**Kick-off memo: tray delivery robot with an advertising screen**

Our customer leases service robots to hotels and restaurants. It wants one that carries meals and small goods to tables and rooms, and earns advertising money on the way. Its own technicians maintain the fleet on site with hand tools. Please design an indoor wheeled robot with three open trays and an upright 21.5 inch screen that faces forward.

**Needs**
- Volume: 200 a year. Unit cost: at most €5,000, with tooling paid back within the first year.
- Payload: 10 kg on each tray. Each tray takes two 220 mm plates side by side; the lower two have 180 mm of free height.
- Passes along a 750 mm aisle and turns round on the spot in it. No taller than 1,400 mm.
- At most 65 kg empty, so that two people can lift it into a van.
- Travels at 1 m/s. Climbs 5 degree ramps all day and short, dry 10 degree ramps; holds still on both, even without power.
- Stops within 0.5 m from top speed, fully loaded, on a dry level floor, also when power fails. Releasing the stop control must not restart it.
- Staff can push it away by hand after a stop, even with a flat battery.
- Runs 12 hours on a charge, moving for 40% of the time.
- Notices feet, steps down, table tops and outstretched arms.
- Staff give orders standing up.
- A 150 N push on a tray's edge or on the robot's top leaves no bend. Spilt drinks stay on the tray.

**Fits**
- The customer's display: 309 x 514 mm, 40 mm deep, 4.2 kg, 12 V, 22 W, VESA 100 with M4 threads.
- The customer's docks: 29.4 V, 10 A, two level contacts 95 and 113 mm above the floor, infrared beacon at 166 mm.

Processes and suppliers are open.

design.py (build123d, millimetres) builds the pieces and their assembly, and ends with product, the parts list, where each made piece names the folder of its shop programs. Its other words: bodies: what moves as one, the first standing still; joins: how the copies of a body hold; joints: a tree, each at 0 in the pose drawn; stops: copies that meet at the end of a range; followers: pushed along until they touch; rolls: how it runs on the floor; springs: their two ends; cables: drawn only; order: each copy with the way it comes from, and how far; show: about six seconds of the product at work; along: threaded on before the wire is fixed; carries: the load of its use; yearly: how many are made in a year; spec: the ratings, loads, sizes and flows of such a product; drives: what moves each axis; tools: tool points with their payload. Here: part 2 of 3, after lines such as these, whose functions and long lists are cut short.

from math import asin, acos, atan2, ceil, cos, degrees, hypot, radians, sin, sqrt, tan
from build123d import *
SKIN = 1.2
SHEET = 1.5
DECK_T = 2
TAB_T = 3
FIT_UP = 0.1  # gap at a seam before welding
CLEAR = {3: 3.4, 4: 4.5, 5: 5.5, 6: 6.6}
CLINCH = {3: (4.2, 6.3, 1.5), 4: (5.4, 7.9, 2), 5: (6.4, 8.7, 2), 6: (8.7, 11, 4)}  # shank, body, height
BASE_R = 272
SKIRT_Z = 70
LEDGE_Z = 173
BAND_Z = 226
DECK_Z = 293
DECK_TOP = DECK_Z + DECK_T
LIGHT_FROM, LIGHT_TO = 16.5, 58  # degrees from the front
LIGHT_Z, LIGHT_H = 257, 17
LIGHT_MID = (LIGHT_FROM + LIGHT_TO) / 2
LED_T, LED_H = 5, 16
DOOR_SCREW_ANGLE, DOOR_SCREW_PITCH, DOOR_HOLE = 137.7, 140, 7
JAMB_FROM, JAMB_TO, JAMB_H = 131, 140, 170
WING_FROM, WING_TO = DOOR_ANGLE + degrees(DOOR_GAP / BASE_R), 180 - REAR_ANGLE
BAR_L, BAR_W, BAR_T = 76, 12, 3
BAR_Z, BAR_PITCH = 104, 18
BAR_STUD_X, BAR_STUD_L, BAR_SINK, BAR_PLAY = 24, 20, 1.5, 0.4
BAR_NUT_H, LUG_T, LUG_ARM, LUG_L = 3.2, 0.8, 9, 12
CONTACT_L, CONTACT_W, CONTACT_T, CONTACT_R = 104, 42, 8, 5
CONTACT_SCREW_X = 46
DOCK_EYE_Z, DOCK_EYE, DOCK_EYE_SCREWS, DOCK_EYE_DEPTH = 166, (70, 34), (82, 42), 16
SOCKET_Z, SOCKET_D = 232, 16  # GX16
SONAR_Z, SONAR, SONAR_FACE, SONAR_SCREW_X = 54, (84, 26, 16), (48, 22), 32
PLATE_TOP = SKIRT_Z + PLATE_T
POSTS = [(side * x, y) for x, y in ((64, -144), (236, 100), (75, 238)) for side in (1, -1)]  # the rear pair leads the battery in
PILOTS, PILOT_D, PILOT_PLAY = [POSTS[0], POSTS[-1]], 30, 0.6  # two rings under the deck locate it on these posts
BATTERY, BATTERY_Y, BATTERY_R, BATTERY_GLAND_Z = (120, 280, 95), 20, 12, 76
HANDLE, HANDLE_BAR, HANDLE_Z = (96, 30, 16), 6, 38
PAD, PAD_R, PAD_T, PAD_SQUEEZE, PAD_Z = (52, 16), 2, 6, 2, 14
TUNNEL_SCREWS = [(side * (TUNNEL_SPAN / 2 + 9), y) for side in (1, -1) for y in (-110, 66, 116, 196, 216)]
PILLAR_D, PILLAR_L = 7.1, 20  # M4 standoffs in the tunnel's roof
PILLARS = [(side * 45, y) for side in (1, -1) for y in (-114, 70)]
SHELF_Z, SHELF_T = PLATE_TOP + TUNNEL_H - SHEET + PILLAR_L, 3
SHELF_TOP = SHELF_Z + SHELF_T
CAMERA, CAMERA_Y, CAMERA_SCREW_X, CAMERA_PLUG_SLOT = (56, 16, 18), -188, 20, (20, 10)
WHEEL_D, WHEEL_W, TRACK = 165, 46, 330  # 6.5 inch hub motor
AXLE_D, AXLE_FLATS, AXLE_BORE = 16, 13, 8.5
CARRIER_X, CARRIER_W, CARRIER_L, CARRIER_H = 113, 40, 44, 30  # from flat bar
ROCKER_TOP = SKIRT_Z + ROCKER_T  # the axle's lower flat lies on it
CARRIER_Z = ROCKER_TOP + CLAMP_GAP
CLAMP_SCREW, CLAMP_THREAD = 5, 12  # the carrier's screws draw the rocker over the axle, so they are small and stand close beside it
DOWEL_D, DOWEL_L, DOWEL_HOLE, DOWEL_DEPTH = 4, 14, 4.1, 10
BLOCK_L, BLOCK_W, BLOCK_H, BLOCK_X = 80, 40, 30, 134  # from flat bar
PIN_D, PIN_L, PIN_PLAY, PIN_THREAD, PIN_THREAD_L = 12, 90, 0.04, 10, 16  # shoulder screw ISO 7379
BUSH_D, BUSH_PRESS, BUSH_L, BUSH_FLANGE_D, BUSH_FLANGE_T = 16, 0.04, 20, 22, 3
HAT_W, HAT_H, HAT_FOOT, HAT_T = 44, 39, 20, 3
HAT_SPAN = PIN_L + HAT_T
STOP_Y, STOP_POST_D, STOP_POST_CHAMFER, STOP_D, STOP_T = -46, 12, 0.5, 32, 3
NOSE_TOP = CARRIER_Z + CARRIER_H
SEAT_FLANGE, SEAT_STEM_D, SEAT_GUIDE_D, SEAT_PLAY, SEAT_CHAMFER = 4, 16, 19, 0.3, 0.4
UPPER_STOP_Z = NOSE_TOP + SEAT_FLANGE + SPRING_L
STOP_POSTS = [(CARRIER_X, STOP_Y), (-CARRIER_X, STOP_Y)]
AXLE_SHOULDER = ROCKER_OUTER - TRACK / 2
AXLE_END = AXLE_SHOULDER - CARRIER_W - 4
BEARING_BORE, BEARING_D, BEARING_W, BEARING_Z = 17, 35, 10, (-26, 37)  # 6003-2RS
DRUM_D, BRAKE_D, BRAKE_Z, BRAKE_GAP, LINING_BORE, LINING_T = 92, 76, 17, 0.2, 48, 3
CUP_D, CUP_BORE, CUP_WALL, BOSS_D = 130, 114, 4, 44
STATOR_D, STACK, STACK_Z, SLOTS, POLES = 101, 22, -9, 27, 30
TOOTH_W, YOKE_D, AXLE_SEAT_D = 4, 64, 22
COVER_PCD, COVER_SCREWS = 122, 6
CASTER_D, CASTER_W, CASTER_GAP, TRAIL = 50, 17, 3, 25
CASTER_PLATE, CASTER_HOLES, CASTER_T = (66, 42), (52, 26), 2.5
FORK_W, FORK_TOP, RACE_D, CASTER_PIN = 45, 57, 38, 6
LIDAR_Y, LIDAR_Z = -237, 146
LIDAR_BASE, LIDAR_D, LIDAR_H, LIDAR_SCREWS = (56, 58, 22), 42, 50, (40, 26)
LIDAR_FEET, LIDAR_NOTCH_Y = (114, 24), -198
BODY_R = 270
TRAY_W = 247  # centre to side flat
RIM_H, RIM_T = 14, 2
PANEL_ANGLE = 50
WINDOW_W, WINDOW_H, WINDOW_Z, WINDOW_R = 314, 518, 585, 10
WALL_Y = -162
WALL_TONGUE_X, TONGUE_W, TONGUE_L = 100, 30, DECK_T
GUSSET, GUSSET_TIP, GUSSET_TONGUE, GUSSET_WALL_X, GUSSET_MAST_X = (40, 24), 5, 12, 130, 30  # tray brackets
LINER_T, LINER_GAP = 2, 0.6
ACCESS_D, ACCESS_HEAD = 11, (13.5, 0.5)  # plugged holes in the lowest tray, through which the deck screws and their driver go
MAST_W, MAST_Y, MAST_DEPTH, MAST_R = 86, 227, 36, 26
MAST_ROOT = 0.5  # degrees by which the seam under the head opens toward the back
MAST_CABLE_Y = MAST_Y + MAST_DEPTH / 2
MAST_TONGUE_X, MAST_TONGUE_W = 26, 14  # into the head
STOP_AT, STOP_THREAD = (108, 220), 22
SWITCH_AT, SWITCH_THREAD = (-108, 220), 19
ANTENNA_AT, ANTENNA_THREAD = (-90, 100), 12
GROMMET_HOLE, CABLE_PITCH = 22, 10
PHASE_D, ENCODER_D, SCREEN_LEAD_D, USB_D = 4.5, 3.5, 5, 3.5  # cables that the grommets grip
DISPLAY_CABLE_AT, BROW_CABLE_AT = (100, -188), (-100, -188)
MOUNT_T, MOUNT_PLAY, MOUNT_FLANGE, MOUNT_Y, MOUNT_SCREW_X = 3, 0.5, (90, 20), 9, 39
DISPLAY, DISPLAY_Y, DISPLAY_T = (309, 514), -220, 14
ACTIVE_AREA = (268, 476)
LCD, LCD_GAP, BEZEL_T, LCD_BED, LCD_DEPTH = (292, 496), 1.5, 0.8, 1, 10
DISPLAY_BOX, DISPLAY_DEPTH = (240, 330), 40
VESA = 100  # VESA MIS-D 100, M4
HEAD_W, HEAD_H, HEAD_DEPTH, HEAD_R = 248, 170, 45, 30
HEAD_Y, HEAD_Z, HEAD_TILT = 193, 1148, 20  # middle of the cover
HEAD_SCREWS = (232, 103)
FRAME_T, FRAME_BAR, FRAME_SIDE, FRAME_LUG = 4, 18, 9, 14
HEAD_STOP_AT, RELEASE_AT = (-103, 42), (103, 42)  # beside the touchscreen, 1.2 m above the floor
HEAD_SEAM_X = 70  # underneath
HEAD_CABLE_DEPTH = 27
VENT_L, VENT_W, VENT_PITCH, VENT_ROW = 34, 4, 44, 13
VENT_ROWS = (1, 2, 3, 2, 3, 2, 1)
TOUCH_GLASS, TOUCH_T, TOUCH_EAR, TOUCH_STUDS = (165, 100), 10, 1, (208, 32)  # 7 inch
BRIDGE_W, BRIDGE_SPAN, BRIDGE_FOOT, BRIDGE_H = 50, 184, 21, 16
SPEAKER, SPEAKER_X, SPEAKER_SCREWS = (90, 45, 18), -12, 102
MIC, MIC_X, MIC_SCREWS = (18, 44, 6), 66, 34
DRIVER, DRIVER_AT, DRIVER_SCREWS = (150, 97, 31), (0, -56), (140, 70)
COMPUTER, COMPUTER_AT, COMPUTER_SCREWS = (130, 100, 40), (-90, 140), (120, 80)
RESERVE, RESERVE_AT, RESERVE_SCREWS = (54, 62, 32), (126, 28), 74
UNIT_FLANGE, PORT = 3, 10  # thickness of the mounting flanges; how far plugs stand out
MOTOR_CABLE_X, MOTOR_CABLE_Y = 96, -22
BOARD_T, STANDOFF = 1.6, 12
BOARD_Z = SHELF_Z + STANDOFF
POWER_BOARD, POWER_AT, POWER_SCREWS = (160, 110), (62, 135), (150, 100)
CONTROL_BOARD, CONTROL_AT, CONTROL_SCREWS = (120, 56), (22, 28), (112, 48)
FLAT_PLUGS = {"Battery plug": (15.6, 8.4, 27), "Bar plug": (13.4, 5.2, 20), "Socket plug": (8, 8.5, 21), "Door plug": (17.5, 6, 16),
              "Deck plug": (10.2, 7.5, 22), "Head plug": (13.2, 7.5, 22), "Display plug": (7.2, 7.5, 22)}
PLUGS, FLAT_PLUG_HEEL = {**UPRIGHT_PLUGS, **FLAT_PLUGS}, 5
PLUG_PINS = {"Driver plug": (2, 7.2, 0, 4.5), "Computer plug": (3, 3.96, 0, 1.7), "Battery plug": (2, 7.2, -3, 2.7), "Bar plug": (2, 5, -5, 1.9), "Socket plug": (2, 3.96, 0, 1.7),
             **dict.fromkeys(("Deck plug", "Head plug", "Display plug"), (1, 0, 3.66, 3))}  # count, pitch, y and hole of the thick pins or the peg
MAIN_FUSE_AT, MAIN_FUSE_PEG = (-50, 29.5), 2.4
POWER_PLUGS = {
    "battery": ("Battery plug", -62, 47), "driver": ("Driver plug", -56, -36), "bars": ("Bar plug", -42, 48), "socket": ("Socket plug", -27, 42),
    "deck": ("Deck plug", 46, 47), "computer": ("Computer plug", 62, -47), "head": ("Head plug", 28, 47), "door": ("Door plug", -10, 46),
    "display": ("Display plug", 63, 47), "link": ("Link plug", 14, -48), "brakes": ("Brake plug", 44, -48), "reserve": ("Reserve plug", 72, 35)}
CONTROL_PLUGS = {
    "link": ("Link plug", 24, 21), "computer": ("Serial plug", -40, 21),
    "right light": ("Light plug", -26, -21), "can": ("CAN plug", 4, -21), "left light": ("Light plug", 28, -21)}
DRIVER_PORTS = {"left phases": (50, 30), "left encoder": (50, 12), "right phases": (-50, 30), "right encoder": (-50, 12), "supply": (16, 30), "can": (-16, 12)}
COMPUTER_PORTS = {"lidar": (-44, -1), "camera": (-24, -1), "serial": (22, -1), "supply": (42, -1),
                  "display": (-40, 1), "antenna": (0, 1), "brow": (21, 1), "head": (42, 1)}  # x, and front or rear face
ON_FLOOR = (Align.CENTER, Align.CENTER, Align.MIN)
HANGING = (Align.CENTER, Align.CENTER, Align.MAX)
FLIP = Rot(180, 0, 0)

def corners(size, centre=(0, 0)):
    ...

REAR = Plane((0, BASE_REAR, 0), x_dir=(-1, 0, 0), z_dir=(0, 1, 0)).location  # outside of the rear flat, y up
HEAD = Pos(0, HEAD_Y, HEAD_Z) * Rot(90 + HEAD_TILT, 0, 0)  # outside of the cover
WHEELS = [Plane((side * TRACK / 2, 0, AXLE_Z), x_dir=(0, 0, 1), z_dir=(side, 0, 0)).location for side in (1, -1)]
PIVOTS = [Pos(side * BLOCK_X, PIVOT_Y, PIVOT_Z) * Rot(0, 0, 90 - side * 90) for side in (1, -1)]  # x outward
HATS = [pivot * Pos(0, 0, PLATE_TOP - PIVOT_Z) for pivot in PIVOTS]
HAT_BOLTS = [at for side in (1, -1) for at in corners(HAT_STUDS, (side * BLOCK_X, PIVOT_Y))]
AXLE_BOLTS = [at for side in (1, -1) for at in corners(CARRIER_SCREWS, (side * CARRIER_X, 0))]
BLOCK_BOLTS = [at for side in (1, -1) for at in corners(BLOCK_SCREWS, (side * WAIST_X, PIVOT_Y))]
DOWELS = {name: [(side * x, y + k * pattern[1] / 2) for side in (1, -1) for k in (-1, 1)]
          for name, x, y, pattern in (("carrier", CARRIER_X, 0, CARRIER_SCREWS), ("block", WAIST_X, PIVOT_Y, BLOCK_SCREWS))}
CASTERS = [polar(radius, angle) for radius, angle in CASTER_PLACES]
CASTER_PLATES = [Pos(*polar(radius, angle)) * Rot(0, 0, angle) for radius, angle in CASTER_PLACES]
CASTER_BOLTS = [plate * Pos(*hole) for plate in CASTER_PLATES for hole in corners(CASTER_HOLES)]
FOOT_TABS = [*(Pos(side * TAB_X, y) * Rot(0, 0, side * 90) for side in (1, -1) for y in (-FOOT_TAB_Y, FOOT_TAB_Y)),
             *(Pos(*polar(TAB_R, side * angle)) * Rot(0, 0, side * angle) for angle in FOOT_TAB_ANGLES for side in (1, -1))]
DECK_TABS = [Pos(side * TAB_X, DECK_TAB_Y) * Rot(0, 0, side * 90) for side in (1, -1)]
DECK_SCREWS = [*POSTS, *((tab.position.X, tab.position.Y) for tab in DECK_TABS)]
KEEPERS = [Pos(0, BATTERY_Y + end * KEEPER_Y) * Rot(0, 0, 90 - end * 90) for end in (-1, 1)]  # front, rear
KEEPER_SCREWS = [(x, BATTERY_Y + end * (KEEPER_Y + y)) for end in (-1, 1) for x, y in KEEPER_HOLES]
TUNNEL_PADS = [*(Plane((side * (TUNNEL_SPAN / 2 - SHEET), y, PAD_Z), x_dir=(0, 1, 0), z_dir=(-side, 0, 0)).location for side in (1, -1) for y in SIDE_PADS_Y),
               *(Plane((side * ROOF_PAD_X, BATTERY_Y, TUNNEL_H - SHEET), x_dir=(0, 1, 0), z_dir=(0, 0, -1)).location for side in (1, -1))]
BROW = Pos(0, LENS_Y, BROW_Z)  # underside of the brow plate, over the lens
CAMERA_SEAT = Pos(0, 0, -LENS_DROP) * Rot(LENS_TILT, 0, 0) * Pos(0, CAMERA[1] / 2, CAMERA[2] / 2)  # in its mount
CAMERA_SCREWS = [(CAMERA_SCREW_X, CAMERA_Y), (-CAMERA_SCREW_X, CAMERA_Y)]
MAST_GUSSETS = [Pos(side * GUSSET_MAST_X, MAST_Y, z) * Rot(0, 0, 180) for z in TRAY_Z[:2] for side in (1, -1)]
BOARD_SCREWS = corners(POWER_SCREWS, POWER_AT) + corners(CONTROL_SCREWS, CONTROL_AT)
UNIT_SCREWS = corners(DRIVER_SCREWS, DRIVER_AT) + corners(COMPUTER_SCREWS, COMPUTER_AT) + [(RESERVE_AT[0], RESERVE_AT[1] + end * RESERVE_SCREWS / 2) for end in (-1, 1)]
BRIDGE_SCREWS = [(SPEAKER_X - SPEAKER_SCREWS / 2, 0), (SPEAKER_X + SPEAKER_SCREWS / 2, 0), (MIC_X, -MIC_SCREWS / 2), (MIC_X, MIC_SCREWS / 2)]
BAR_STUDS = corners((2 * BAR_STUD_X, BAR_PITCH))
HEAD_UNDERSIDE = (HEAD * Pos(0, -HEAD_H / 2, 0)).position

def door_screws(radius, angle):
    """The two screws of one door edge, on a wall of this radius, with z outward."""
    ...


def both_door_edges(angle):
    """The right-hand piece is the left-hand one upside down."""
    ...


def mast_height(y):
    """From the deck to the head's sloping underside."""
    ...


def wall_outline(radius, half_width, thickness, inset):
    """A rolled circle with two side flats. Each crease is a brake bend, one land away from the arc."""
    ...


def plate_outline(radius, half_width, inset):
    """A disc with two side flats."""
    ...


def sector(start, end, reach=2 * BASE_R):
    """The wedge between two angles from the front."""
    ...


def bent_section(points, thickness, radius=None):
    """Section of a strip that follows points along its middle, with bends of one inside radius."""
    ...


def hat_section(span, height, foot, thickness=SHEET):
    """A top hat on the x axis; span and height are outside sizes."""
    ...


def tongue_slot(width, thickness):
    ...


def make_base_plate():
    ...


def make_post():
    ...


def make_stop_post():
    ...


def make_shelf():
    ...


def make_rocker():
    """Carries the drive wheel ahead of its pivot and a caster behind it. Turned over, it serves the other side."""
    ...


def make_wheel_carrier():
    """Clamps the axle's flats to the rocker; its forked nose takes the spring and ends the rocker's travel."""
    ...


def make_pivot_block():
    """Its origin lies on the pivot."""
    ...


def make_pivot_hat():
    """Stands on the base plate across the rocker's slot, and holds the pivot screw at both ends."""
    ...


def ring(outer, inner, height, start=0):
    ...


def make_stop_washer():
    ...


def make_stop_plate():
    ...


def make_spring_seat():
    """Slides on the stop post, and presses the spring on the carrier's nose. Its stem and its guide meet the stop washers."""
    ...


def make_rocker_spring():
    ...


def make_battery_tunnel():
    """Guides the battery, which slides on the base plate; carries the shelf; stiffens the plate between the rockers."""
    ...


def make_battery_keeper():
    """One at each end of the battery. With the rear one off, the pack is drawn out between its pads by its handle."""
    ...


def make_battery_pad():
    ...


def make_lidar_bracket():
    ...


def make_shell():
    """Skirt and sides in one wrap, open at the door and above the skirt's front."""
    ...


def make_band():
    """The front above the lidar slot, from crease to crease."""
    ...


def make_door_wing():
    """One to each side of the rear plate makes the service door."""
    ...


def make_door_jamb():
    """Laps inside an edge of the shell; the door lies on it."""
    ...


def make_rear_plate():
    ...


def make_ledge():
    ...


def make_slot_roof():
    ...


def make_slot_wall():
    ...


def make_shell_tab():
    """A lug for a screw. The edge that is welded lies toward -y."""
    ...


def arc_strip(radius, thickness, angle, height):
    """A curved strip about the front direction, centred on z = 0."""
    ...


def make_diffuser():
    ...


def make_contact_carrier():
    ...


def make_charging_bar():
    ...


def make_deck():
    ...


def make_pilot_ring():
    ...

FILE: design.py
def make_tray_rim():
    """Runs from an edge of the front panel to a seam behind the mast. Turned over, it serves the other side."""
    end = degrees(FIT_UP / BODY_R)
    with BuildPart() as part:
        with BuildSketch():
            add(wall_outline(BODY_R, TRAY_W, RIM_T, 0))
            add(wall_outline(BODY_R, TRAY_W, RIM_T, RIM_T), mode=Mode.SUBTRACT)
            add(sector(PANEL_ANGLE + end, 180 - end), mode=Mode.INTERSECT)
        extrude(amount=RIM_H)
    return part.part


def make_tray_bracket():
    """A gusset under a tray. Its tongue sets the tray's height on the wall or the mast."""
    reach, depth = GUSSET
    with BuildPart() as part:
        with BuildSketch(Plane.YZ):
            Polygon((0, 0), (0, -depth), (GUSSET_TIP, -depth), (reach, -GUSSET_TIP), (reach, 0), align=None)
            with Locations((0, -depth / 2)):
                Rectangle(2 * SKIN, GUSSET_TONGUE)
        extrude(amount=SHEET / 2, both=True)
    return part.part


def liner(top):
    with BuildPart() as part:
        with BuildSketch():
            add(plate_outline(BODY_R, TRAY_W, RIM_T + LINER_GAP))
            if not top:  # ends at the rear wall of the screen housing
                with Locations((0, WALL_Y + LINER_GAP)):
                    Rectangle(3 * BODY_R, BODY_R, align=(Align.CENTER, Align.MAX), mode=Mode.SUBTRACT)
            with Locations((0, MAST_Y - LINER_GAP)):
                Rectangle(MAST_W + 2 * LINER_GAP, 2 * MAST_DEPTH, align=(Align.CENTER, Align.MIN), mode=Mode.SUBTRACT)
        extrude(amount=LINER_T)
    return part.part


def make_tray_liner():
    return liner(top=False)


def make_top_liner():
    return liner(top=True)


def make_mast_face():
    with BuildPart() as part:
        with BuildSketch():
            Rectangle(MAST_W, mast_height(MAST_Y), align=(Align.CENTER, Align.MIN))
            with Locations((0, mast_height(MAST_Y))), GridLocations(2 * MAST_TONGUE_X, 0, 2, 1):
                Rectangle(MAST_TONGUE_W, 2 * TONGUE_L)
            with Locations(*[(at.position.X, at.position.Z - GUSSET[1] / 2 - DECK_TOP) for at in MAST_GUSSETS]):
                add(tongue_slot(SHEET, GUSSET_TONGUE), mode=Mode.SUBTRACT)
        extrude(amount=SHEET)
    return part.part


def make_mast_back():
    x, front, rear = (MAST_W - SHEET) / 2, MAST_Y + SHEET, MAST_Y + MAST_DEPTH - SHEET / 2
    with BuildPart() as part:
        extrude(bent_section([(-x, front), (-x, rear), (x, rear), (x, front)], SHEET, MAST_R - SHEET), mast_height(rear) + 10, dir=(0, 0, 1))
        split(bisect_by=Plane(Pos(0, front, mast_height(front)) * Rot(HEAD_TILT - MAST_ROOT, 0, 0)), keep=Keep.BOTTOM)
    return part.part


# ---- Head, with z out of the cover
def make_head_band():
    tilt = radians(HEAD_TILT)
    mast_depth = (MAST_Y + SHEET / 2 - HEAD_UNDERSIDE.Y) / cos(tilt) + SKIN / 2 * tan(tilt)
    with BuildPart() as part:
        with BuildSketch(Plane.XY.offset(-SKIN)):
            RectangleRounded(HEAD_W, HEAD_H, HEAD_R)
            RectangleRounded(HEAD_W - 2 * SKIN, HEAD_H - 2 * SKIN, HEAD_R - SKIN, mode=Mode.SUBTRACT)
            with Locations((HEAD_SEAM_X, -HEAD_H / 2)):
                Rectangle(2 * FIT_UP, 4 * SKIN, mode=Mode.SUBTRACT)
        extrude(amount=SKIN - HEAD_DEPTH)
        with BuildSketch(Plane.XZ.offset(HEAD_H / 2)):
            with Locations((0, -HEAD_CABLE_DEPTH)):
                Circle(GROMMET_HOLE / 2)
            with Locations((0, -mast_depth)), GridLocations(2 * MAST_TONGUE_X, 0, 2, 1):
                add(tongue_slot(MAST_TONGUE_W, SHEET / cos(tilt) + SKIN * tan(tilt)))
        extrude(amount=2 * SKIN, both=True, mode=Mode.SUBTRACT)
    return part.part


def make_head_face():
    inset = SKIN + FIT_UP
    with BuildPart() as part:
        with BuildSketch():
            RectangleRounded(HEAD_W - 2 * inset, HEAD_H - 2 * inset, HEAD_R - inset)
            RectangleRounded(TOUCH_GLASS[0] + 2, TOUCH_GLASS[1] + 2, 4, mode=Mode.SUBTRACT)
            with GridLocations(*TOUCH_STUDS, 2, 2):
                Circle(3 / 2, mode=Mode.SUBTRACT)  # M3 flush studs
            for at, thread in ((HEAD_STOP_AT, STOP_THREAD), (RELEASE_AT, SWITCH_THREAD)):
                with Locations(at):
                    Circle((thread + 0.3) / 2, mode=Mode.SUBTRACT)  # IEC 60947-5-1 panel hole for the stop button
        extrude(amount=SKIN)
    return part.part


def make_head_frame():
    """Stiffens the band's open edge over the mast, so that a push on the head goes into the mast; takes the cover's screws."""
    inset = SKIN + FIT_UP
    width, bottom = HEAD_W - 2 * inset, inset - HEAD_H / 2
    with BuildPart() as part:
        with BuildSketch():
            with Locations((0, bottom)):
                RectangleRounded(width, 2 * HEAD_H, HEAD_R - inset, align=(Align.CENTER, Align.MIN))
            with Locations((0, bottom + FRAME_BAR)):
                RectangleRounded(width - 2 * FRAME_SIDE, 2 * HEAD_H, HEAD_R, align=(Align.CENTER, Align.MIN), mode=Mode.SUBTRACT)
            with Locations((0, HEAD_SCREWS[1] / 2)), GridLocations(width - FRAME_LUG, 0, 2, 1):
                Rectangle(FRAME_LUG, FRAME_LUG)
            with Locations((0, (HEAD_SCREWS[1] + FRAME_LUG) / 2)):
                Rectangle(HEAD_W, 2 * HEAD_H, align=(Align.CENTER, Align.MIN), mode=Mode.SUBTRACT)
            fillet([vertex for vertex in vertices() if vertex.Y > 0], 2)
            with GridLocations(*HEAD_SCREWS, 2, 2):
                Circle(4 / 2, mode=Mode.SUBTRACT)  # M4
        extrude(amount=FRAME_T)
    return part.part


def make_head_cover():
    with BuildPart() as part:
        with BuildSketch():
            RectangleRounded(HEAD_W, HEAD_H, HEAD_R)
            for row, count in enumerate(VENT_ROWS):
                with Locations((0, (row - len(VENT_ROWS) // 2) * VENT_ROW)), GridLocations(VENT_PITCH, 0, count, 1):
                    SlotOverall(VENT_L, VENT_W, mode=Mode.SUBTRACT)
            with GridLocations(*HEAD_SCREWS, 2, 2):
                Circle(CLEAR[4] / 2, mode=Mode.SUBTRACT)
        extrude(amount=SKIN)
    return part.part


def make_speaker_bracket():
    with BuildPart() as part:
        with BuildSketch(Plane.XZ):
            add(hat_section(BRIDGE_SPAN, BRIDGE_H, BRIDGE_FOOT))
        extrude(amount=BRIDGE_W / 2, both=True)
        with GridLocations(*TOUCH_STUDS, 2, 2):
            Hole(CLEAR[3] / 2)
        with Locations(*BRIDGE_SCREWS):
            Hole(CLINCH[3][0] / 2)
    return part.part


# ---- Circuit boards
def bare_board(size, screws):
    with BuildPart() as part:
        with BuildSketch():
            RectangleRounded(*size, 3)
            with GridLocations(*screws, 2, 2):
                Circle(3.2 / 2, mode=Mode.SUBTRACT)
        extrude(amount=BOARD_T)
    return part.part


def make_power_board():
    with BuildPart() as part:
        add(bare_board(POWER_BOARD, POWER_SCREWS))
        for kind, x, y in POWER_PLUGS.values():
            if kind in PLUG_PINS:
                count, pitch, row, hole = PLUG_PINS[kind]
                with Locations((x, y + row)), GridLocations(pitch, 0, count, 1):
                    Hole(hole / 2)
        with Locations(MAIN_FUSE_AT):
            Hole(MAIN_FUSE_PEG / 2)
    return part.part


def make_controller_board():
    return bare_board(CONTROL_BOARD, CONTROL_SCREWS)


# ---- The bought hub motor, with z along its axle, outward
def make_motor_axle():
    journal, seat, inner, outer = BEARING_BORE / 2, AXLE_SEAT_D / 2, BEARING_Z[0] + BEARING_W, BEARING_Z[1]
    with BuildPart() as part:
        with BuildSketch(Plane.XZ):
            Polygon((AXLE_BORE / 2, AXLE_END), (AXLE_D / 2 - 0.5, AXLE_END), (AXLE_D / 2, AXLE_END + 0.5), (AXLE_D / 2, AXLE_SHOULDER), (journal, AXLE_SHOULDER),
                    (journal, inner), (seat, inner), (seat, outer), (journal, outer), (journal, outer + BEARING_W), (0, outer + BEARING_W),
                    (0, STACK_Z + 4), (AXLE_BORE / 2, STACK_Z + 4), align=None)
        revolve(axis=Axis.Z)
        with Locations((0, 0, AXLE_SHOULDER)), GridLocations(AXLE_FLATS + 4, 0, 2, 1):
            Box(4, AXLE_D, AXLE_SHOULDER - AXLE_END, align=HANGING, mode=Mode.SUBTRACT)
        with Locations(Pos(0, 0, STACK_Z) * Rot(0, 90, 0)):  # way out for the leads
            Cylinder(3.5, AXLE_SEAT_D, align=ON_FLOOR, mode=Mode.SUBTRACT)
    return part.part


def make_motor_stator():
    with BuildPart() as part:
        with BuildSketch(Plane.XY.offset(STACK_Z)):
            Circle(STATOR_D / 2)
            Circle(STATOR_D / 2 - 2.5, mode=Mode.SUBTRACT)
            with PolarLocations(STATOR_D / 2, SLOTS, 180 / SLOTS):
                Rectangle(8, 2, mode=Mode.SUBTRACT)
            with PolarLocations(YOKE_D / 2 - 1, SLOTS):
                Rectangle((STATOR_D - YOKE_D) / 2, TOOTH_W, align=(Align.MIN, Align.CENTER))
            Circle(YOKE_D / 2)
            Circle(YOKE_D / 2 - 6, mode=Mode.SUBTRACT)
        extrude(amount=STACK)
        add(ring(YOKE_D - 10, AXLE_SEAT_D, 8, STACK_Z + 8))
    return part.part


def make_motor_winding():
    with BuildPart() as part:
        with Locations((0, 0, STACK_Z + STACK / 2)), PolarLocations(YOKE_D / 2 + 1, SLOTS):
            Box(13, TOOTH_W + 4, STACK + 6, align=(Align.MIN, Align.CENTER, Align.CENTER))
            Box(13, TOOTH_W, STACK, align=(Align.MIN, Align.CENTER, Align.CENTER), mode=Mode.SUBTRACT)
    return part.part


def make_encoder_board():
    return ring(YOKE_D - 2, AXLE_SEAT_D, BOARD_T, BEARING_Z[0] + BEARING_W + 1)


def make_encoder_ring():
    return ring(BOSS_D + 12, BOSS_D, 3, CUP_WALL - WHEEL_W / 2)


def make_brake_magnet():
    """Its springs press the armature on the lining until the coil draws it back; drawn released."""
    return ring(BRAKE_D, AXLE_SEAT_D, BEARING_Z[1] - LINING_T - BRAKE_GAP - BRAKE_Z, BRAKE_Z)


def make_brake_lining():
    return ring(BRAKE_D, LINING_BORE, LINING_T, BEARING_Z[1] - LINING_T)


def make_bearing_inner_ring():
    return ring(BEARING_BORE + 5.8, BEARING_BORE, BEARING_W)


def make_bearing_outer_ring():
    return ring(BEARING_D, BEARING_BORE + 6, BEARING_W)


def make_motor_magnets():
    """Iron ring, lined with magnets."""
    with BuildPart() as part:
        with BuildSketch(Plane.XY.offset(STACK_Z - 1)):
            Circle(CUP_BORE / 2)
            Circle(STATOR_D / 2 + 0.5, mode=Mode.SUBTRACT)
            with PolarLocations(STATOR_D / 2, POLES):
                Rectangle(7, 1, mode=Mode.SUBTRACT)
        extrude(amount=STACK + 2)
    return part.part


def make_motor_cup():
    mouth, side, seat, end = CUP_WALL - WHEEL_W / 2, WHEEL_W / 2, BEARING_Z[1], BEARING_Z[1] + BEARING_W
    with BuildPart() as part:
        with BuildSketch(Plane.XZ):
            Polygon((CUP_BORE / 2, mouth), (CUP_D / 2, mouth), (CUP_D / 2, side), (DRUM_D / 2, side), (DRUM_D / 2, seat + CUP_WALL),
                    (BOSS_D / 2 + 4, seat + CUP_WALL), (BOSS_D / 2, end + 3), (0, end + 3), (0, end + 1),
                    (BEARING_D / 2 - 2, end + 1), (BEARING_D / 2 - 2, end), (BEARING_D / 2, end), (BEARING_D / 2, seat), (DRUM_D / 2 - CUP_WALL, seat),
                    (DRUM_D / 2 - CUP_WALL, side - CUP_WALL), (CUP_BORE / 2, side - CUP_WALL), align=None)
        revolve(axis=Axis.Z)
        with Locations((0, 0, mouth)), PolarLocations(COVER_PCD / 2, COVER_SCREWS):
            Hole(4 / 2, 11)
    return part.part


def make_motor_cover():
    side, seat, end = -WHEEL_W / 2, BEARING_Z[0], BEARING_Z[0] + BEARING_W
    with BuildPart() as part:
        with BuildSketch(Plane.XZ):
            Polygon((BEARING_D / 2, end), (BEARING_D / 2, seat), (BEARING_D / 2 - 2, seat), (BEARING_D / 2 - 2, seat - 2), (BOSS_D / 2, seat - 2), (BOSS_D / 2 + 8, side),
                    (CUP_D / 2, side), (CUP_D / 2, side + CUP_WALL), (BOSS_D / 2, side + CUP_WALL), (BOSS_D / 2, end), align=None)
        revolve(axis=Axis.Z)
        with PolarLocations(COVER_PCD / 2, COVER_SCREWS):
            Hole(CLEAR[4] / 2)
    return part.part


def make_tyre():
    with BuildPart() as part:
        with BuildSketch(Plane.XZ):
            with Locations((CUP_D / 2, 0)):
                Rectangle((WHEEL_D - CUP_D) / 2, WHEEL_W, align=(Align.MIN, Align.CENTER))
            fillet(vertices().group_by(Axis.X)[-1], 10)
            with Locations((WHEEL_D / 2, 0)), GridLocations(0, 16, 1, 2):
                Rectangle(4, 2.5, mode=Mode.SUBTRACT)
        revolve(axis=Axis.Z)
    return part.part


# ---- The bought caster, standing on the floor under its swivel axis
def make_caster_plate():
    with BuildPart() as part:
        with BuildSketch(Plane.XY.offset(SKIRT_Z)):
            RectangleRounded(*CASTER_PLATE, 6)
            with GridLocations(*CASTER_HOLES, 2, 2):
                Circle(CLEAR[5] / 2, mode=Mode.SUBTRACT)
        extrude(amount=-CASTER_T)
        with BuildSketch(Plane.XZ):  # upper race and king pin
            Polygon((0, SKIRT_Z - 1), (RACE_D / 2, SKIRT_Z - 1), (RACE_D / 2, FORK_TOP + 7), (5, FORK_TOP + 7), (5, FORK_TOP - CASTER_T),
                    (8, FORK_TOP - CASTER_T), (8, FORK_TOP - CASTER_T - 1.5), (0, FORK_TOP - CASTER_T - 1.5), align=None)
        revolve(axis=Axis.Z)
    return part.part


def make_caster_fork():
    axle, under = (-TRAIL, CASTER_D / 2), FORK_TOP - CASTER_T
    with BuildPart() as part:
        with BuildSketch(Plane.YZ):
            Polygon((RACE_D / 2, FORK_TOP), (-TRAIL - 10, FORK_TOP), (-TRAIL - 10, axle[1] - 9), (-TRAIL + 5, axle[1] - 9), (RACE_D / 2, under - 6), align=None)
            fillet(vertices().group_by(Axis.Y)[0], 8)
        extrude(amount=FORK_W / 2, both=True)
        fillet(edges().filter_by(Axis.Y).group_by(Axis.Z)[-1], 3)
        with Locations((0, 0, under)):
            Box(FORK_W - 2 * CASTER_T, 4 * TRAIL, FORK_TOP, align=HANGING, mode=Mode.SUBTRACT)
        with Locations((0, 0, FORK_TOP)):  # lower race
            Cylinder(RACE_D / 2 - 0.5, 7, align=ON_FLOOR)
        fillet(edges().group_by(Axis.Z)[-1], 3)
        Hole(5.1)
        with BuildSketch(Plane.YZ), Locations(axle):
            Circle(CASTER_PIN / 2)
        extrude(amount=FORK_W / 2 + 5, both=True)
        with BuildSketch(Plane.YZ.offset(FORK_W / 2), Plane.YZ.offset(-FORK_W / 2 - 4)), Locations(axle):
            RegularPolygon(5, 6, major_radius=False)
        extrude(amount=4)
    return part.part


def make_caster_wheel():
    hub = (CASTER_W + CASTER_GAP) / 2 - 0.5
    with BuildPart() as part:
        Cylinder(CASTER_D / 2, CASTER_W)
        fillet(edges().filter_by(GeomType.CIRCLE), 4)
        for start in (CASTER_W / 2 - 2, -CASTER_W / 2):
            add(ring(CASTER_D - 14, 14, 2, start), mode=Mode.SUBTRACT)
        Cylinder(6, 2 * hub)
        Hole(CASTER_PIN / 2 + 0.05)
    return part.part


# ---- Other bought units
def make_display_case():
    with BuildPart() as part:
        with BuildSketch():
            RectangleRounded(*DISPLAY, WINDOW_R)
        extrude(amount=-DISPLAY_T)
        with BuildSketch():
            RectangleRounded(*DISPLAY_BOX, 12)
        extrude(amount=-DISPLAY_DEPTH)
        with BuildSketch():
            RectangleRounded(DISPLAY[0] - 3, DISPLAY[1] - 3, WINDOW_R - 1.5)
        extrude(amount=-LCD_DEPTH, mode=Mode.SUBTRACT)
        with Locations((DISPLAY_CABLE_AT[0], -DISPLAY_BOX[1] / 2, DISPLAY_Y - DISPLAY_CABLE_AT[1])), GridLocations(20, 0, 2, 1):
            Box(14, 2 * PORT, 9)  # supply and video plugs
        with Locations((0, 0, -DISPLAY_DEPTH)), GridLocations(VESA, VESA, 2, 2):
            Hole(4 / 2, 10)
    return part.part


def make_display_frame():
    with BuildPart() as part:
        with BuildSketch():
            RectangleRounded(DISPLAY[0] - 3, DISPLAY[1] - 3, WINDOW_R - 1.5)
            Rectangle(*ACTIVE_AREA, mode=Mode.SUBTRACT)
        extrude(amount=-LCD_DEPTH)
        with Locations((0, 0, -BEZEL_T)):
            Box(LCD[0] + 2 * LCD_GAP, LCD[1] + 2 * LCD_GAP, LCD_DEPTH, align=HANGING, mode=Mode.SUBTRACT)
    return part.part


def make_display_panel():
    with BuildPart() as part:
        with Locations((0, 0, -BEZEL_T)):
            Box(*LCD, LCD_DEPTH - BEZEL_T - LCD_BED, align=HANGING)
    return part.part


def make_display_bed():
    """Foam round the panel's edge and behind its border."""
    with BuildPart() as part:
        with Locations((0, 0, -BEZEL_T)):
            Box(LCD[0] + 2 * LCD_GAP, LCD[1] + 2 * LCD_GAP, LCD_DEPTH - BEZEL_T, align=HANGING)
            Box(*ACTIVE_AREA, LCD_DEPTH, align=HANGING, mode=Mode.SUBTRACT)
        add(make_display_panel(), mode=Mode.SUBTRACT)
    return part.part


def make_touchscreen():
    width, height = TOUCH_GLASS
    with BuildPart() as part:
        with BuildSketch():
            RectangleRounded(width, height, 3)
        extrude(amount=-SKIN)
        Box(width + 10, height + 10, TOUCH_T, align=ON_FLOOR)
        Box(TOUCH_STUDS[0] + 14, BRIDGE_W, TOUCH_EAR, align=ON_FLOOR)
        with Locations((0, -height / 2 + 6, 0)):  # interface board with amplifier, and its plugs
            Box(120, 22, TOUCH_T + 12, align=ON_FLOOR)
        with Locations((0, -height / 2 - 5, HEAD_DEPTH - SKIN - HEAD_CABLE_DEPTH)), GridLocations(CABLE_PITCH, 0, 2, 1):
            Box(9, 2 * PORT, 8)
        with GridLocations(*TOUCH_STUDS, 2, 2):
            Hole(CLEAR[3] / 2)
    return part.part


def make_speaker():
    with BuildPart() as part:
        with BuildSketch():
            RectangleRounded(*SPEAKER[:2], 6)
        extrude(amount=SPEAKER[2])
        with BuildSketch(Plane.XY.offset(SPEAKER[2])):
            SlotOverall(SPEAKER[0] - 20, SPEAKER[1] - 12)
        extrude(amount=-3, mode=Mode.SUBTRACT)
        with BuildSketch():
            SlotOverall(SPEAKER_SCREWS + 10, 10)
            with GridLocations(SPEAKER_SCREWS, 0, 2, 1):
                Circle(CLEAR[3] / 2, mode=Mode.SUBTRACT)
        extrude(amount=2)
    return part.part


def make_microphone():
    with BuildPart() as part:
        Box(MIC[0], MIC[1], 2, align=ON_FLOOR)
        Box(MIC[0], MIC[1] / 2, MIC[2], align=ON_FLOOR)
        Cylinder(5, MIC[2] + 4, align=ON_FLOOR)
        with GridLocations(0, MIC_SCREWS, 1, 2):
            Hole(CLEAR[3] / 2)
    return part.part


def make_lidar():
    with BuildPart() as part:
        with BuildSketch():
            RectangleRounded(*LIDAR_BASE[:2], 5)
        extrude(amount=LIDAR_BASE[2])
        Cylinder(LIDAR_D / 2, LIDAR_BASE[2] + LIDAR_H, align=ON_FLOOR)
        fillet(edges().group_by(Axis.Z)[-1], 3)
        with Locations((0, LIDAR_BASE[1] / 2, LIDAR_BASE[2] / 2)):
            Box(12, PORT, 6)
        with GridLocations(*LIDAR_SCREWS, 2, 2):
            Hole(3 / 2, 8)
    return part.part


def make_light_bar():
    return arc_strip(BASE_R - SKIN, LED_T, LIGHT_TO - LIGHT_FROM, LED_H)


def make_battery():
    with BuildPart() as part:
        with BuildSketch():
            RectangleRounded(*BATTERY[:2], BATTERY_R)
        extrude(amount=BATTERY[2])
        fillet([*edges().group_by(Axis.Z)[0], *edges().group_by(Axis.Z)[-1]], 3)
        with Locations((0, BATTERY[1] / 2, BATTERY_GLAND_Z)):
            Cylinder(8, 2 * PORT, rotation=(90, 0, 0))  # cable gland
        with BuildSketch(Plane.XY.offset(HANDLE_Z)), Locations((0, BATTERY[1] / 2)):  # pull handle
            RectangleRounded(HANDLE[0], 2 * HANDLE[1], 2 * HANDLE_BAR)
            RectangleRounded(HANDLE[0] - 2 * HANDLE_BAR, 2 * (HANDLE[1] - HANDLE_BAR), HANDLE_BAR, mode=Mode.SUBTRACT)
        extrude(amount=HANDLE[2])
    return part.part

def make_reserve_battery():
    with BuildPart() as part:
        with BuildSketch():
            RectangleRounded(*RESERVE[:2], 5)
        extrude(amount=RESERVE[2])
        fillet(edges().group_by(Axis.Z)[-1], 2)
        with BuildSketch():
            SlotOverall(RESERVE_SCREWS + 12, 12, rotation=90)
            with GridLocations(0, RESERVE_SCREWS, 1, 2):
                Circle(CLEAR[4] / 2, mode=Mode.SUBTRACT)
        extrude(amount=UNIT_FLANGE)
    return part.part


def finned_case(size, screws):
    """A closed aluminium case between two mounting flanges."""
    with BuildPart() as part:
        Box(size[0], size[1], UNIT_FLANGE, align=ON_FLOOR)
        Box(screws[0] - 10, size[1], size[2], align=ON_FLOOR)
        with Locations((0, -size[1] / 4, size[2])), GridLocations(0, 8, 1, 5):
            Box(size[0], 4, 6, align=HANGING, mode=Mode.SUBTRACT)
        with GridLocations(*screws, 2, 2):
            Hole(CLEAR[4] / 2)
    return part.part


def make_motor_driver():
    with BuildPart() as part:
        add(finned_case(DRIVER, DRIVER_SCREWS))
        with Locations((0, 0, DRIVER[2])), Locations(*DRIVER_PORTS.values()):
            Box(18, 10, PORT, align=ON_FLOOR)
    return part.part


def make_computer():
    with BuildPart() as part:
        add(finned_case(COMPUTER, COMPUTER_SCREWS))
        with Locations(*[(x, face * COMPUTER[1] / 2, COMPUTER[2] / 2) for x, face in COMPUTER_PORTS.values()]):
            Box(14, 2 * PORT, 8)
    return part.part


def make_dock_sensor():
    with BuildPart() as part:
        Box(DOCK_EYE_SCREWS[0] + 10, DOCK_EYE_SCREWS[1] + 10, DOCK_EYE_DEPTH, align=HANGING)
        with BuildSketch():
            RectangleRounded(*DOCK_EYE, 1)
        extrude(amount=SKIN)
        with GridLocations(*DOCK_EYE_SCREWS, 2, 2):
            Hole(3 / 2, 8)
    return part.part


def make_sonar():
    with BuildPart() as part:
        Box(*SONAR, align=HANGING)
        with BuildSketch():
            SlotOverall(*SONAR_FACE)
        extrude(amount=SKIN + 1)
        with Locations((0, 0, SKIN + 1)), GridLocations(SONAR_FACE[0] - SONAR_FACE[1], 0, 2, 1):
            Hole(8, 2)  # sender and receiver
        with GridLocations(2 * SONAR_SCREW_X, 0, 2, 1):
            Hole(3 / 2, 8)
    return part.part


def make_depth_camera():
    """One looks ahead beneath the skirt, for feet, bags and steps down; one out of the brow, for table tops, seats and arms."""
    with BuildPart() as part:
        Box(*CAMERA, align=HANGING)
        fillet(edges().filter_by(Axis.Y), 3)
        Box(12, 6, PORT, align=ON_FLOOR)  # USB plug
        with Locations(Pos(0, -CAMERA[1] / 2, -CAMERA[2] / 2) * Rot(90, 0, 0)), GridLocations(20, 0, 2, 1):
            Hole(5, 1)  # lamp and lens
        with GridLocations(2 * CAMERA_SCREW_X, 0, 2, 1):
            Hole(4 / 2, 6)
    return part.part


def panel_device(outline):
    """A round device for a panel hole, from its half section; the panel's face is z = 0."""
    with BuildPart() as part:
        with BuildSketch(Plane.XZ):
            Polygon(*outline, align=None)
        revolve(axis=Axis.Z)
    return part.part


def make_stop_button():
    r = STOP_THREAD / 2
    return panel_device([(0, -26), (r - 1, -26), (r - 1, -12), (r, -12), (r, 0), (15, 0), (15, 7), (10, 9), (10, 14), (20, 15), (20, 20), (14, 24), (0, 26)])


def make_push_switch():
    r = SWITCH_THREAD / 2
    return panel_device([(0, -26), (r - 1, -26), (r - 1, -12), (r, -12), (r, 0), (11, 0), (11, 1), (9, 2), (7.5, 2), (7.5, 1), (0, 1)])


def make_antenna():
    r = ANTENNA_THREAD / 2
    return panel_device([(0, -12), (r, -12), (r, 0), (23, 0), (23, 9), (18, 15), (0, 15)])


def make_charge_socket():
    r = SOCKET_D / 2
    return panel_device([(0, -16), (r - 2, -16), (r - 2, -10), (r, -10), (r, 0), (10, 0), (10, 2), (6.5, 2), (6.5, -7), (0, -7)])


def make_grommet(panel, cables=(SCREEN_LEAD_D, SCREEN_LEAD_D)):
    """Closes round its cables once their plugs are through the hole, and takes their pull."""
    neck, lip = GROMMET_HOLE / 2, GROMMET_HOLE / 2 + 1.5
    with BuildPart() as part:
        add(panel_device([(0, -2), (lip + 1, -2), (lip + 1, 0), (neck, 0), (neck, panel), (lip, panel), (neck - 1, panel + 2.5), (0, panel + 2.5)]))
        for place, d in zip(GridLocations(CABLE_PITCH, 0, len(cables), 1).local_locations, cables):
            with Locations(place):
                Hole(d / 2)
    return part.part


def make_access_plug():
    """Its thin head seals on the tray's floor, under the liner."""
    neck, (head, thickness) = ACCESS_D / 2, ACCESS_HEAD
    return panel_device([(0, -SHEET - 1.5), (neck - 0.5, -SHEET - 1.5), (neck + 0.6, -SHEET), (neck, -SHEET), (neck, 0), (head / 2, 0), (head / 2, thickness), (0, thickness)])


def make_ring_terminal():
    with BuildPart() as part:
        with BuildSketch():
            SlotCenterPoint((LUG_ARM / 2, 0), (LUG_ARM, 0), 8)
            Circle(4.3 / 2, mode=Mode.SUBTRACT)
        extrude(amount=-LUG_T)
        with Locations((LUG_ARM, 0)):
            Cylinder(4.5 / 2, LUG_L, align=HANGING)
    return part.part


def make_plug(name):
    width, depth, height = PLUGS[name]
    with BuildPart() as part:
        with BuildSketch():
            Rectangle(width, depth)
            chamfer(vertices().group_by(Axis.Y)[-1], 1.5)
        extrude(amount=0.6 * height)
        Box(width - 1.6, depth - 2, height, align=ON_FLOOR)
    return part.part


# ---- Fasteners
def make_cap_screw(d, length):  # ISO 4762
    head, key = {4: (7, 3), 5: (8.5, 4), 6: (10, 5)}[d]
    with BuildPart() as part:
        Cylinder(head / 2, d, align=ON_FLOOR)
        chamfer(edges().group_by(Axis.Z)[-1], d / 10)
        Cylinder(d / 2, length, align=HANGING)
        with BuildSketch(Plane.XY.offset(d)):
            RegularPolygon(key / 2, 6, major_radius=False)
        extrude(amount=-0.55 * d, mode=Mode.SUBTRACT)
    return part.part


def make_button_screw(d, length):  # ISO 7380
    head, key = {3: (5.7, 2), 4: (7.6, 2.5), 5: (9.5, 3), 6: (10.5, 4)}[d]
    height = 0.55 * d
    with BuildPart() as part:
        with BuildSketch(Plane.XZ):
            with BuildLine():
                Polyline((0.36 * d, height), (0, height), (0, -length), (d / 2, -length), (d / 2, 0), (head / 2, 0), (head / 2, 0.15 * height))
                RadiusArc((0.36 * d, height), (head / 2, 0.15 * height), 0.55 * head)
            make_face()
        revolve(axis=Axis.Z)
        with BuildSketch(Plane.XY.offset(height)):
            RegularPolygon(key / 2, 6, major_radius=False)
        extrude(amount=-0.6 * height, mode=Mode.SUBTRACT)
    return part.part


def make_nut(d, flats, height):
    with BuildPart() as part:
        with BuildSketch():
            RegularPolygon(flats / 2, 6, major_radius=False)
            Circle(d / 2, mode=Mode.SUBTRACT)
        extrude(amount=height)
    return part.part


def make_lock_nut(d):  # ISO 7040
    flats, hexagon, height = {5: (8, 4.7, 6.2), 10: (16, 8.4, 11.4)}[d]
    with BuildPart() as part:
        add(make_nut(d, flats, hexagon))
        add(ring(15 / 16 * flats, d, height))
    return part.part


def make_thumb_screw():
    with BuildPart() as part:
        with Locations((0, 0, 6)):
            Cylinder(16 / 2, 3.5, align=ON_FLOOR)
        chamfer(edges().filter_by(GeomType.CIRCLE), 0.5)
        Cylinder(8 / 2, 6, align=ON_FLOOR)
        Cylinder(4 / 2, 6, align=HANGING)
    return part.part


def make_pivot_screw():  # ISO 7379
    with BuildPart() as part:
        Cylinder(18 / 2, 9, align=ON_FLOOR)
        Cylinder((PIN_D - PIN_PLAY) / 2, PIN_L, align=HANGING)
        Cylinder(PIN_THREAD / 2, PIN_L + PIN_THREAD_L, align=HANGING)
        chamfer([*edges().group_by(Axis.Z)[0], *edges().group_by(Axis.Z)[-1]], 0.8)
        with BuildSketch(Plane.XY.offset(9)):
            RegularPolygon(6 / 2, 6, major_radius=False)
        extrude(amount=-5, mode=Mode.SUBTRACT)
    return part.part


def make_pivot_bush():
    bore, seat, flange = PIN_D / 2, (BUSH_D + BUSH_PRESS) / 2, BUSH_FLANGE_D / 2
    with BuildPart() as part:
        with BuildSketch(Plane.XZ):
            Polygon((bore, BUSH_FLANGE_T - BUSH_L), (seat, BUSH_FLANGE_T - BUSH_L), (seat, 0), (flange, 0), (flange, BUSH_FLANGE_T), (bore, BUSH_FLANGE_T), align=None)
            chamfer([*vertices().group_by(Axis.Y)[0], *vertices().group_by(Axis.Y)[-1]], 0.5)
        revolve(axis=Axis.Z)
    return part.part


def make_dowel():  # ISO 2338
    with BuildPart() as part:
        Cylinder(DOWEL_D / 2, DOWEL_L, align=ON_FLOOR)
        chamfer(edges().filter_by(GeomType.CIRCLE), 0.4)
    return part.part


def make_clinch_nut(d):
    shank, outside, height = CLINCH[d]
    with BuildPart() as part:
        Cylinder(outside / 2, height, align=ON_FLOOR)
        Cylinder(shank / 2, 0.9, align=HANGING)
        Hole(d / 2)
    return part.part


def make_stud(d, length):
    with BuildPart() as part:
        Cylinder(d / 2, length, align=ON_FLOOR)
        chamfer(edges().group_by(Axis.Z)[-1], 0.12 * d)
    return part.part


def make_standoff():
    return ring(CLINCH[3][0], 3, STANDOFF)


def plug_place(kind, x, y):
    """On a board, with z toward the plug's lead."""
    if kind in FLAT_PLUGS:
        return Pos(x, y - FLAT_PLUG_HEEL, BOARD_Z + BOARD_T + PLUGS[kind][1] / 2) * Rot(0, 0, 180) * Rot(90, 0, 0)
    return Pos(x, y, BOARD_Z + BOARD_T)


BOARD_PLUGS = [(kind, board, plug_place(kind, at[0] + x, at[1] + y))
               for board, at, plugs in (("Power board-1", POWER_AT, POWER_PLUGS), ("Controller board-1", CONTROL_AT, CONTROL_PLUGS)) for kind, x, y in plugs.values()]


def plugs_of(name):
    plug = make_plug(name)
    return [place * plug for kind, _, place in BOARD_PLUGS if kind == name]


def at_each(piece, places):
    return [place * piece for place in places]


def at_height(points, z, turn=Rot()):
    return [Pos(x, y, z) * turn for x, y in points]


if __name__ == "__main__":
    m3x6, m3x8 = make_button_screw(3, 6), make_button_screw(3, 8)
    m4x6, m4x8, m4x10 = make_button_screw(4, 6), make_button_screw(4, 8), make_button_screw(4, 10)
    m6x12, m6x16, m6x20 = make_button_screw(6, 12), make_button_screw(6, 16), make_cap_screw(6, 20)
    clinch3, clinch4 = make_clinch_nut(3), make_clinch_nut(4)
    tabs = [*(Pos(0, 0, PLATE_TOP) * place for place in FOOT_TABS), *(Pos(0, 0, DECK_Z) * place * Rot(0, 180, 0) for place in DECK_TABS)]
    bar_nuts = [REAR * Pos(x, BAR_Z + y) for x, y in BAR_STUDS]
    lugs = [place * Pos(0, 0, -BAR_NUT_H) for place in bar_nuts[::2]]
    keepers = [Pos(0, 0, PLATE_TOP) * place for place in KEEPERS]
    head_stop, release = (HEAD * Pos(*at, -HEAD_DEPTH) * FLIP for at in (HEAD_STOP_AT, RELEASE_AT))
    lights = [Pos(0, 0, LIGHT_Z) * Rot(0, 0, angle) for angle in (LIGHT_MID, -LIGHT_MID)]
    rear_inside = REAR * Pos(0, 0, -SKIN)
    bar_face = CONTACT_T - BAR_SINK + BAR_T

    assembly = Compound(children=[
        Pos(0, 0, SKIRT_Z) * make_base_plate(),  # Base plate-1
        *at_each(make_caster_plate(), CASTER_PLATES),  # Caster plate
        *at_each(make_caster_fork(), at_height(CASTERS, 0)),  # Caster fork
        *at_each(make_caster_wheel(), [Pos(x + side * (CASTER_W + CASTER_GAP) / 2, y - TRAIL, CASTER_D / 2) * Rot(0, 90, 0) for x, y in CASTERS for side in (1, -1)]),  # Caster wheel
        *at_each(make_stud(5, 15), [Pos(0, 0, PLATE_TOP) * bolt * FLIP for bolt in CASTER_BOLTS[:8]]),  # Caster stud
        *at_each(make_stud(5, 18), [Pos(0, 0, ROCKER_TOP) * bolt * FLIP for bolt in CASTER_BOLTS[8:]]),  # Rocker stud
        *at_each(make_lock_nut(5), [Pos(0, 0, SKIRT_Z - CASTER_T) * bolt * FLIP for bolt in CASTER_BOLTS]),  # Caster nut
        *at_each(make_post(), at_height(POSTS, PLATE_TOP)),  # Post
        *at_each(make_stop_post(), at_height(STOP_POSTS, PLATE_TOP)),  # Stop post
        *at_each(m6x16, at_height(POSTS + STOP_POSTS, SKIRT_Z, FLIP) + at_height(STOP_POSTS, UPPER_STOP_Z + STOP_T + TAB_T)),  # Frame screw
        *at_each(make_stop_washer(), at_height(STOP_POSTS, PLATE_TOP) + at_height(STOP_POSTS, UPPER_STOP_Z)),  # Stop washer
        *at_each(make_stop_plate(), at_height(STOP_POSTS, UPPER_STOP_Z + STOP_T)),  # Stop plate
        *at_each(make_spring_seat(), at_height(STOP_POSTS, NOSE_TOP)),  # Spring seat
        *at_each(make_rocker_spring(), at_height(STOP_POSTS, NOSE_TOP + SEAT_FLANGE)),  # Rocker spring
        *at_each(make_rocker(), [Pos(0, 0, SKIRT_Z), Pos(0, 0, ROCKER_TOP) * Rot(0, 180, 0)]),  # Rocker
        *at_each(make_dowel(), at_height(DOWELS["carrier"] + DOWELS["block"], SKIRT_Z)),  # Dowel
        *at_each(make_wheel_carrier(), at_height([(CARRIER_X, 0), (-CARRIER_X, 0)], CARRIER_Z)),  # Wheel carrier
        *at_each(make_cap_screw(CLAMP_SCREW, 16), at_height(AXLE_BOLTS, SKIRT_Z, FLIP)),  # Axle screw
        *at_each(make_pivot_block(), PIVOTS),  # Pivot block
        *at_each(m6x20, at_height(BLOCK_BOLTS, SKIRT_Z, FLIP)),  # Block screw
        *at_each(make_pivot_bush(), [pivot * Rot(0, end * 90, 0) * Pos(0, 0, BLOCK_L / 2) for pivot in PIVOTS for end in (1, -1)]),  # Pivot bush
        *at_each(make_pivot_hat(), HATS),  # Pivot hat
        *at_each(make_stud(5, 15), at_height(HAT_BOLTS, SKIRT_Z)),  # Hat stud
        *at_each(make_lock_nut(5), at_height(HAT_BOLTS, PLATE_TOP + HAT_T)),  # Hat nut
        *at_each(make_pivot_screw(), [pivot * Rot(0, 90, 0) * Pos(0, 0, HAT_SPAN / 2) for pivot in PIVOTS]),  # Pivot screw
        *at_each(make_lock_nut(PIN_THREAD), [pivot * Rot(0, -90, 0) * Pos(0, 0, HAT_SPAN / 2) for pivot in PIVOTS]),  # Pivot nut
        *at_each(make_motor_axle(), WHEELS),  # Motor axle
        *at_each(make_motor_stator(), WHEELS),  # Motor stator
        *at_each(make_motor_winding(), WHEELS),  # Motor winding
        *at_each(make_encoder_board(), WHEELS),  # Encoder board
        *at_each(make_encoder_ring(), WHEELS),  # Encoder ring
        *at_each(make_brake_magnet(), WHEELS),  # Brake magnet
        *at_each(make_brake_lining(), WHEELS),  # Brake lining
        *at_each(make_bearing_inner_ring(), [wheel * Pos(0, 0, z) for wheel in WHEELS for z in BEARING_Z]),  # Bearing inner ring
        *at_each(make_bearing_outer_ring(), [wheel * Pos(0, 0, z) for wheel in WHEELS for z in BEARING_Z]),  # Bearing outer ring
        *at_each(make_motor_magnets(), WHEELS),  # Motor magnets
        *at_each(make_motor_cup(), WHEELS),  # Motor cup
        *at_each(make_motor_cover(), WHEELS),  # Motor cover
        *at_each(make_tyre(), WHEELS),  # Tyre
        *at_each(make_button_screw(4, 12), [wheel * Rot(0, 0, 360 * k / COVER_SCREWS) * Pos(COVER_PCD / 2, 0, -WHEEL_W / 2) * FLIP for wheel in WHEELS for k in range(COVER_SCREWS)]),  # Motor screw
        Pos(0, 0, PLATE_TOP) * make_battery_tunnel(),  # Battery tunnel-1
        *at_each(ring(PILLAR_D, 4, PILLAR_L), at_height(PILLARS, SHELF_Z - PILLAR_L)),  # Shelf standoff
        *at_each(m4x6, at_height(TUNNEL_SCREWS, PLATE_TOP + SHEET)),  # Tunnel screw
        Pos(0, BATTERY_Y, PLATE_TOP) * make_battery(),  # Battery-1
        *at_each(make_battery_keeper(), keepers),  # Battery keeper
        *at_each(make_battery_pad(), [keeper * Pos(0, -SHEET / 2, PAD_Z) * Rot(90, 0, 0) for keeper in keepers] + [Pos(0, 0, PLATE_TOP) * pad for pad in TUNNEL_PADS]),  # Battery pad
        *at_each(m4x6, at_height(KEEPER_SCREWS[:2], PLATE_TOP + SHEET)),  # Keeper screw
        *at_each(make_thumb_screw(), at_height(KEEPER_SCREWS[2:], PLATE_TOP + SHEET)),  # Thumb screw
        *at_each(make_depth_camera(), [Pos(0, CAMERA_Y, SKIRT_Z), BROW * CAMERA_SEAT]),  # Depth camera
        *at_each(m4x8, at_height(CAMERA_SCREWS, PLATE_TOP) + [BROW * CAMERA_SEAT * Pos(x, 0, MOUNT_T) for x, _ in CAMERA_SCREWS]),  # Camera screw
        Pos(0, LIDAR_Y, SKIRT_Z - SHEET) * make_lidar_bracket(),  # Lidar bracket-1
        Pos(0, LIDAR_Y, LIDAR_Z) * make_lidar(),  # Lidar-1
        *at_each(m3x8, at_height(corners(LIDAR_SCREWS, (0, LIDAR_Y)), LIDAR_Z - SHEET, FLIP)),  # Lidar screw
        *at_each(m4x6, at_height(corners(LIDAR_FEET, (0, LIDAR_Y)), SKIRT_Z - SHEET, FLIP)),  # Bracket screw
        Pos(0, 0, SHELF_Z) * make_shelf(),  # Shelf-1
        *at_each(m4x10, at_height(PILLARS, SHELF_TOP)),  # Shelf screw
        *at_each(clinch4, at_height(UNIT_SCREWS, SHELF_Z, FLIP)),  # Shelf nut
        *at_each(make_standoff(), at_height(BOARD_SCREWS, SHELF_Z)),  # Standoff
        *at_each(make_grommet(SHELF_T, (PHASE_D, ENCODER_D)), [Pos(side * MOTOR_CABLE_X, MOTOR_CABLE_Y, SHELF_Z) * Rot(0, 0, 90 - side * 90) for side in (1, -1)]),  # Shelf grommet
        Pos(*DRIVER_AT, SHELF_TOP) * make_motor_driver(),  # Motor driver-1
        Pos(*COMPUTER_AT, SHELF_TOP) * make_computer(),  # Computer-1
        Pos(*RESERVE_AT, SHELF_TOP) * make_reserve_battery(),  # Reserve battery-1
        *at_each(m4x10, at_height(UNIT_SCREWS, SHELF_TOP + UNIT_FLANGE)),  # Unit screw
        Pos(*POWER_AT, BOARD_Z) * make_power_board(),  # Power board-1
        Pos(*CONTROL_AT, BOARD_Z) * make_controller_board(),  # Controller board-1
        *at_each(m3x6, at_height(BOARD_SCREWS, BOARD_Z + BOARD_T)),  # Board screw
        *plugs_of("Battery plug"),  # Battery plug
        *plugs_of("Driver plug"),  # Driver plug
        *plugs_of("Bar plug"),  # Bar plug
        *plugs_of("Socket plug"),  # Socket plug
        *plugs_of("Door plug"),  # Door plug
        *plugs_of("Deck plug"),  # Deck plug
        *plugs_of("Head plug"),  # Head plug
        *plugs_of("Display plug"),  # Display plug
        *plugs_of("Computer plug"),  # Computer plug
        *plugs_of("Brake plug"),  # Brake plug
        *plugs_of("Reserve plug"),  # Reserve plug
        *plugs_of("Link plug"),  # Link plug
        *plugs_of("Light plug"),  # Light plug
        *plugs_of("Serial plug"),  # Serial plug
        *plugs_of("CAN plug"),  # CAN plug
        make_shell(),  # Shell-1
        make_band(),  # Band-1
        rear_inside * make_rear_plate(),  # Rear plate-1
        *at_each(make_door_wing(), both_door_edges((WING_FROM + WING_TO) / 2)),  # Door wing
        *at_each(make_door_jamb(), both_door_edges((JAMB_FROM + JAMB_TO) / 2)),  # Door jamb
        *at_each(make_clinch_nut(5), [edge * at * FLIP for edge in both_door_edges(DOOR_SCREW_ANGLE) for at in door_screws(BASE_R - SKIN - SHEET, 0)]),  # Jamb nut
        *at_each(make_button_screw(5, 8), [edge * at for edge in both_door_edges(DOOR_SCREW_ANGLE) for at in door_screws(BASE_R, 0)]),  # Door screw
        Pos(0, 0, LEDGE_Z - SKIN) * make_ledge(),  # Ledge-1
        Pos(0, 0, LEDGE_Z) * make_slot_wall(),  # Slot wall-1
        Pos(0, 0, BAND_Z) * make_slot_roof(),  # Slot roof-1
        *at_each(make_shell_tab(), tabs),  # Shell tab
        *at_each(make_clinch_nut(6), [place * Pos(0, 0, TAB_T) for place in tabs]),  # Tab nut
        *at_each(m6x12, [Pos(0, 0, SKIRT_Z) * place * FLIP for place in FOOT_TABS]),  # Shell screw
        *at_each(make_diffuser(), lights),  # Diffuser
        *at_each(make_light_bar(), lights),  # Light bar
        REAR * Pos(0, BAR_Z) * make_contact_carrier(),  # Contact carrier-1
        *at_each(make_charging_bar(), [REAR * Pos(0, BAR_Z + y, bar_face - BAR_T) for y in (-BAR_PITCH / 2, BAR_PITCH / 2)]),  # Charging bar
        *at_each(make_stud(4, BAR_STUD_L), [REAR * Pos(x, BAR_Z + y, bar_face) * FLIP for x, y in BAR_STUDS]),  # Bar stud
        *at_each(make_nut(4, 7, BAR_NUT_H), [place * FLIP for place in bar_nuts + [lug * Pos(0, 0, -LUG_T) for lug in lugs]]),  # Bar nut
        *at_each(make_ring_terminal(), lugs),  # Ring terminal
        *at_each(clinch4, [rear_inside * Pos(x, BAR_Z) * FLIP for x in (CONTACT_SCREW_X, -CONTACT_SCREW_X)]),  # Contact nut
        *at_each(make_button_screw(4, 12), [REAR * Pos(x, BAR_Z, CONTACT_T) for x in (CONTACT_SCREW_X, -CONTACT_SCREW_X)]),  # Contact screw
        rear_inside * Pos(0, DOCK_EYE_Z) * make_dock_sensor(),  # Dock sensor-1
        rear_inside * Pos(0, SONAR_Z) * make_sonar(),  # Sonar-1
        *at_each(m3x8, [REAR * Pos(*at) for at in (*corners(DOCK_EYE_SCREWS, (0, DOCK_EYE_Z)), (-SONAR_SCREW_X, SONAR_Z), (SONAR_SCREW_X, SONAR_Z))]),  # Sensor screw
        REAR * Pos(0, SOCKET_Z) * make_charge_socket(),  # Charge socket-1
        rear_inside * Pos(0, SOCKET_Z) * FLIP * make_nut(SOCKET_D, 19, 3),  # Socket nut-1
        Pos(0, 0, DECK_Z) * make_deck(),  # Deck-1
        *at_each(make_pilot_ring(), at_height(PILOTS, DECK_Z - TAB_T)),  # Pilot ring
        *at_each(make_cap_screw(6, 12), at_height(DECK_SCREWS, DECK_TOP)),  # Deck screw
        *at_each(make_grommet(DECK_T), at_height([DISPLAY_CABLE_AT, (0, MAST_CABLE_Y)], DECK_Z)),  # Deck grommet
        Pos(*BROW_CABLE_AT, DECK_Z) * make_grommet(DECK_T, (USB_D,)),  # Brow grommet-1
        *at_each(make_stop_button(), [Pos(*STOP_AT, DECK_TOP), head_stop]),  # Stop button
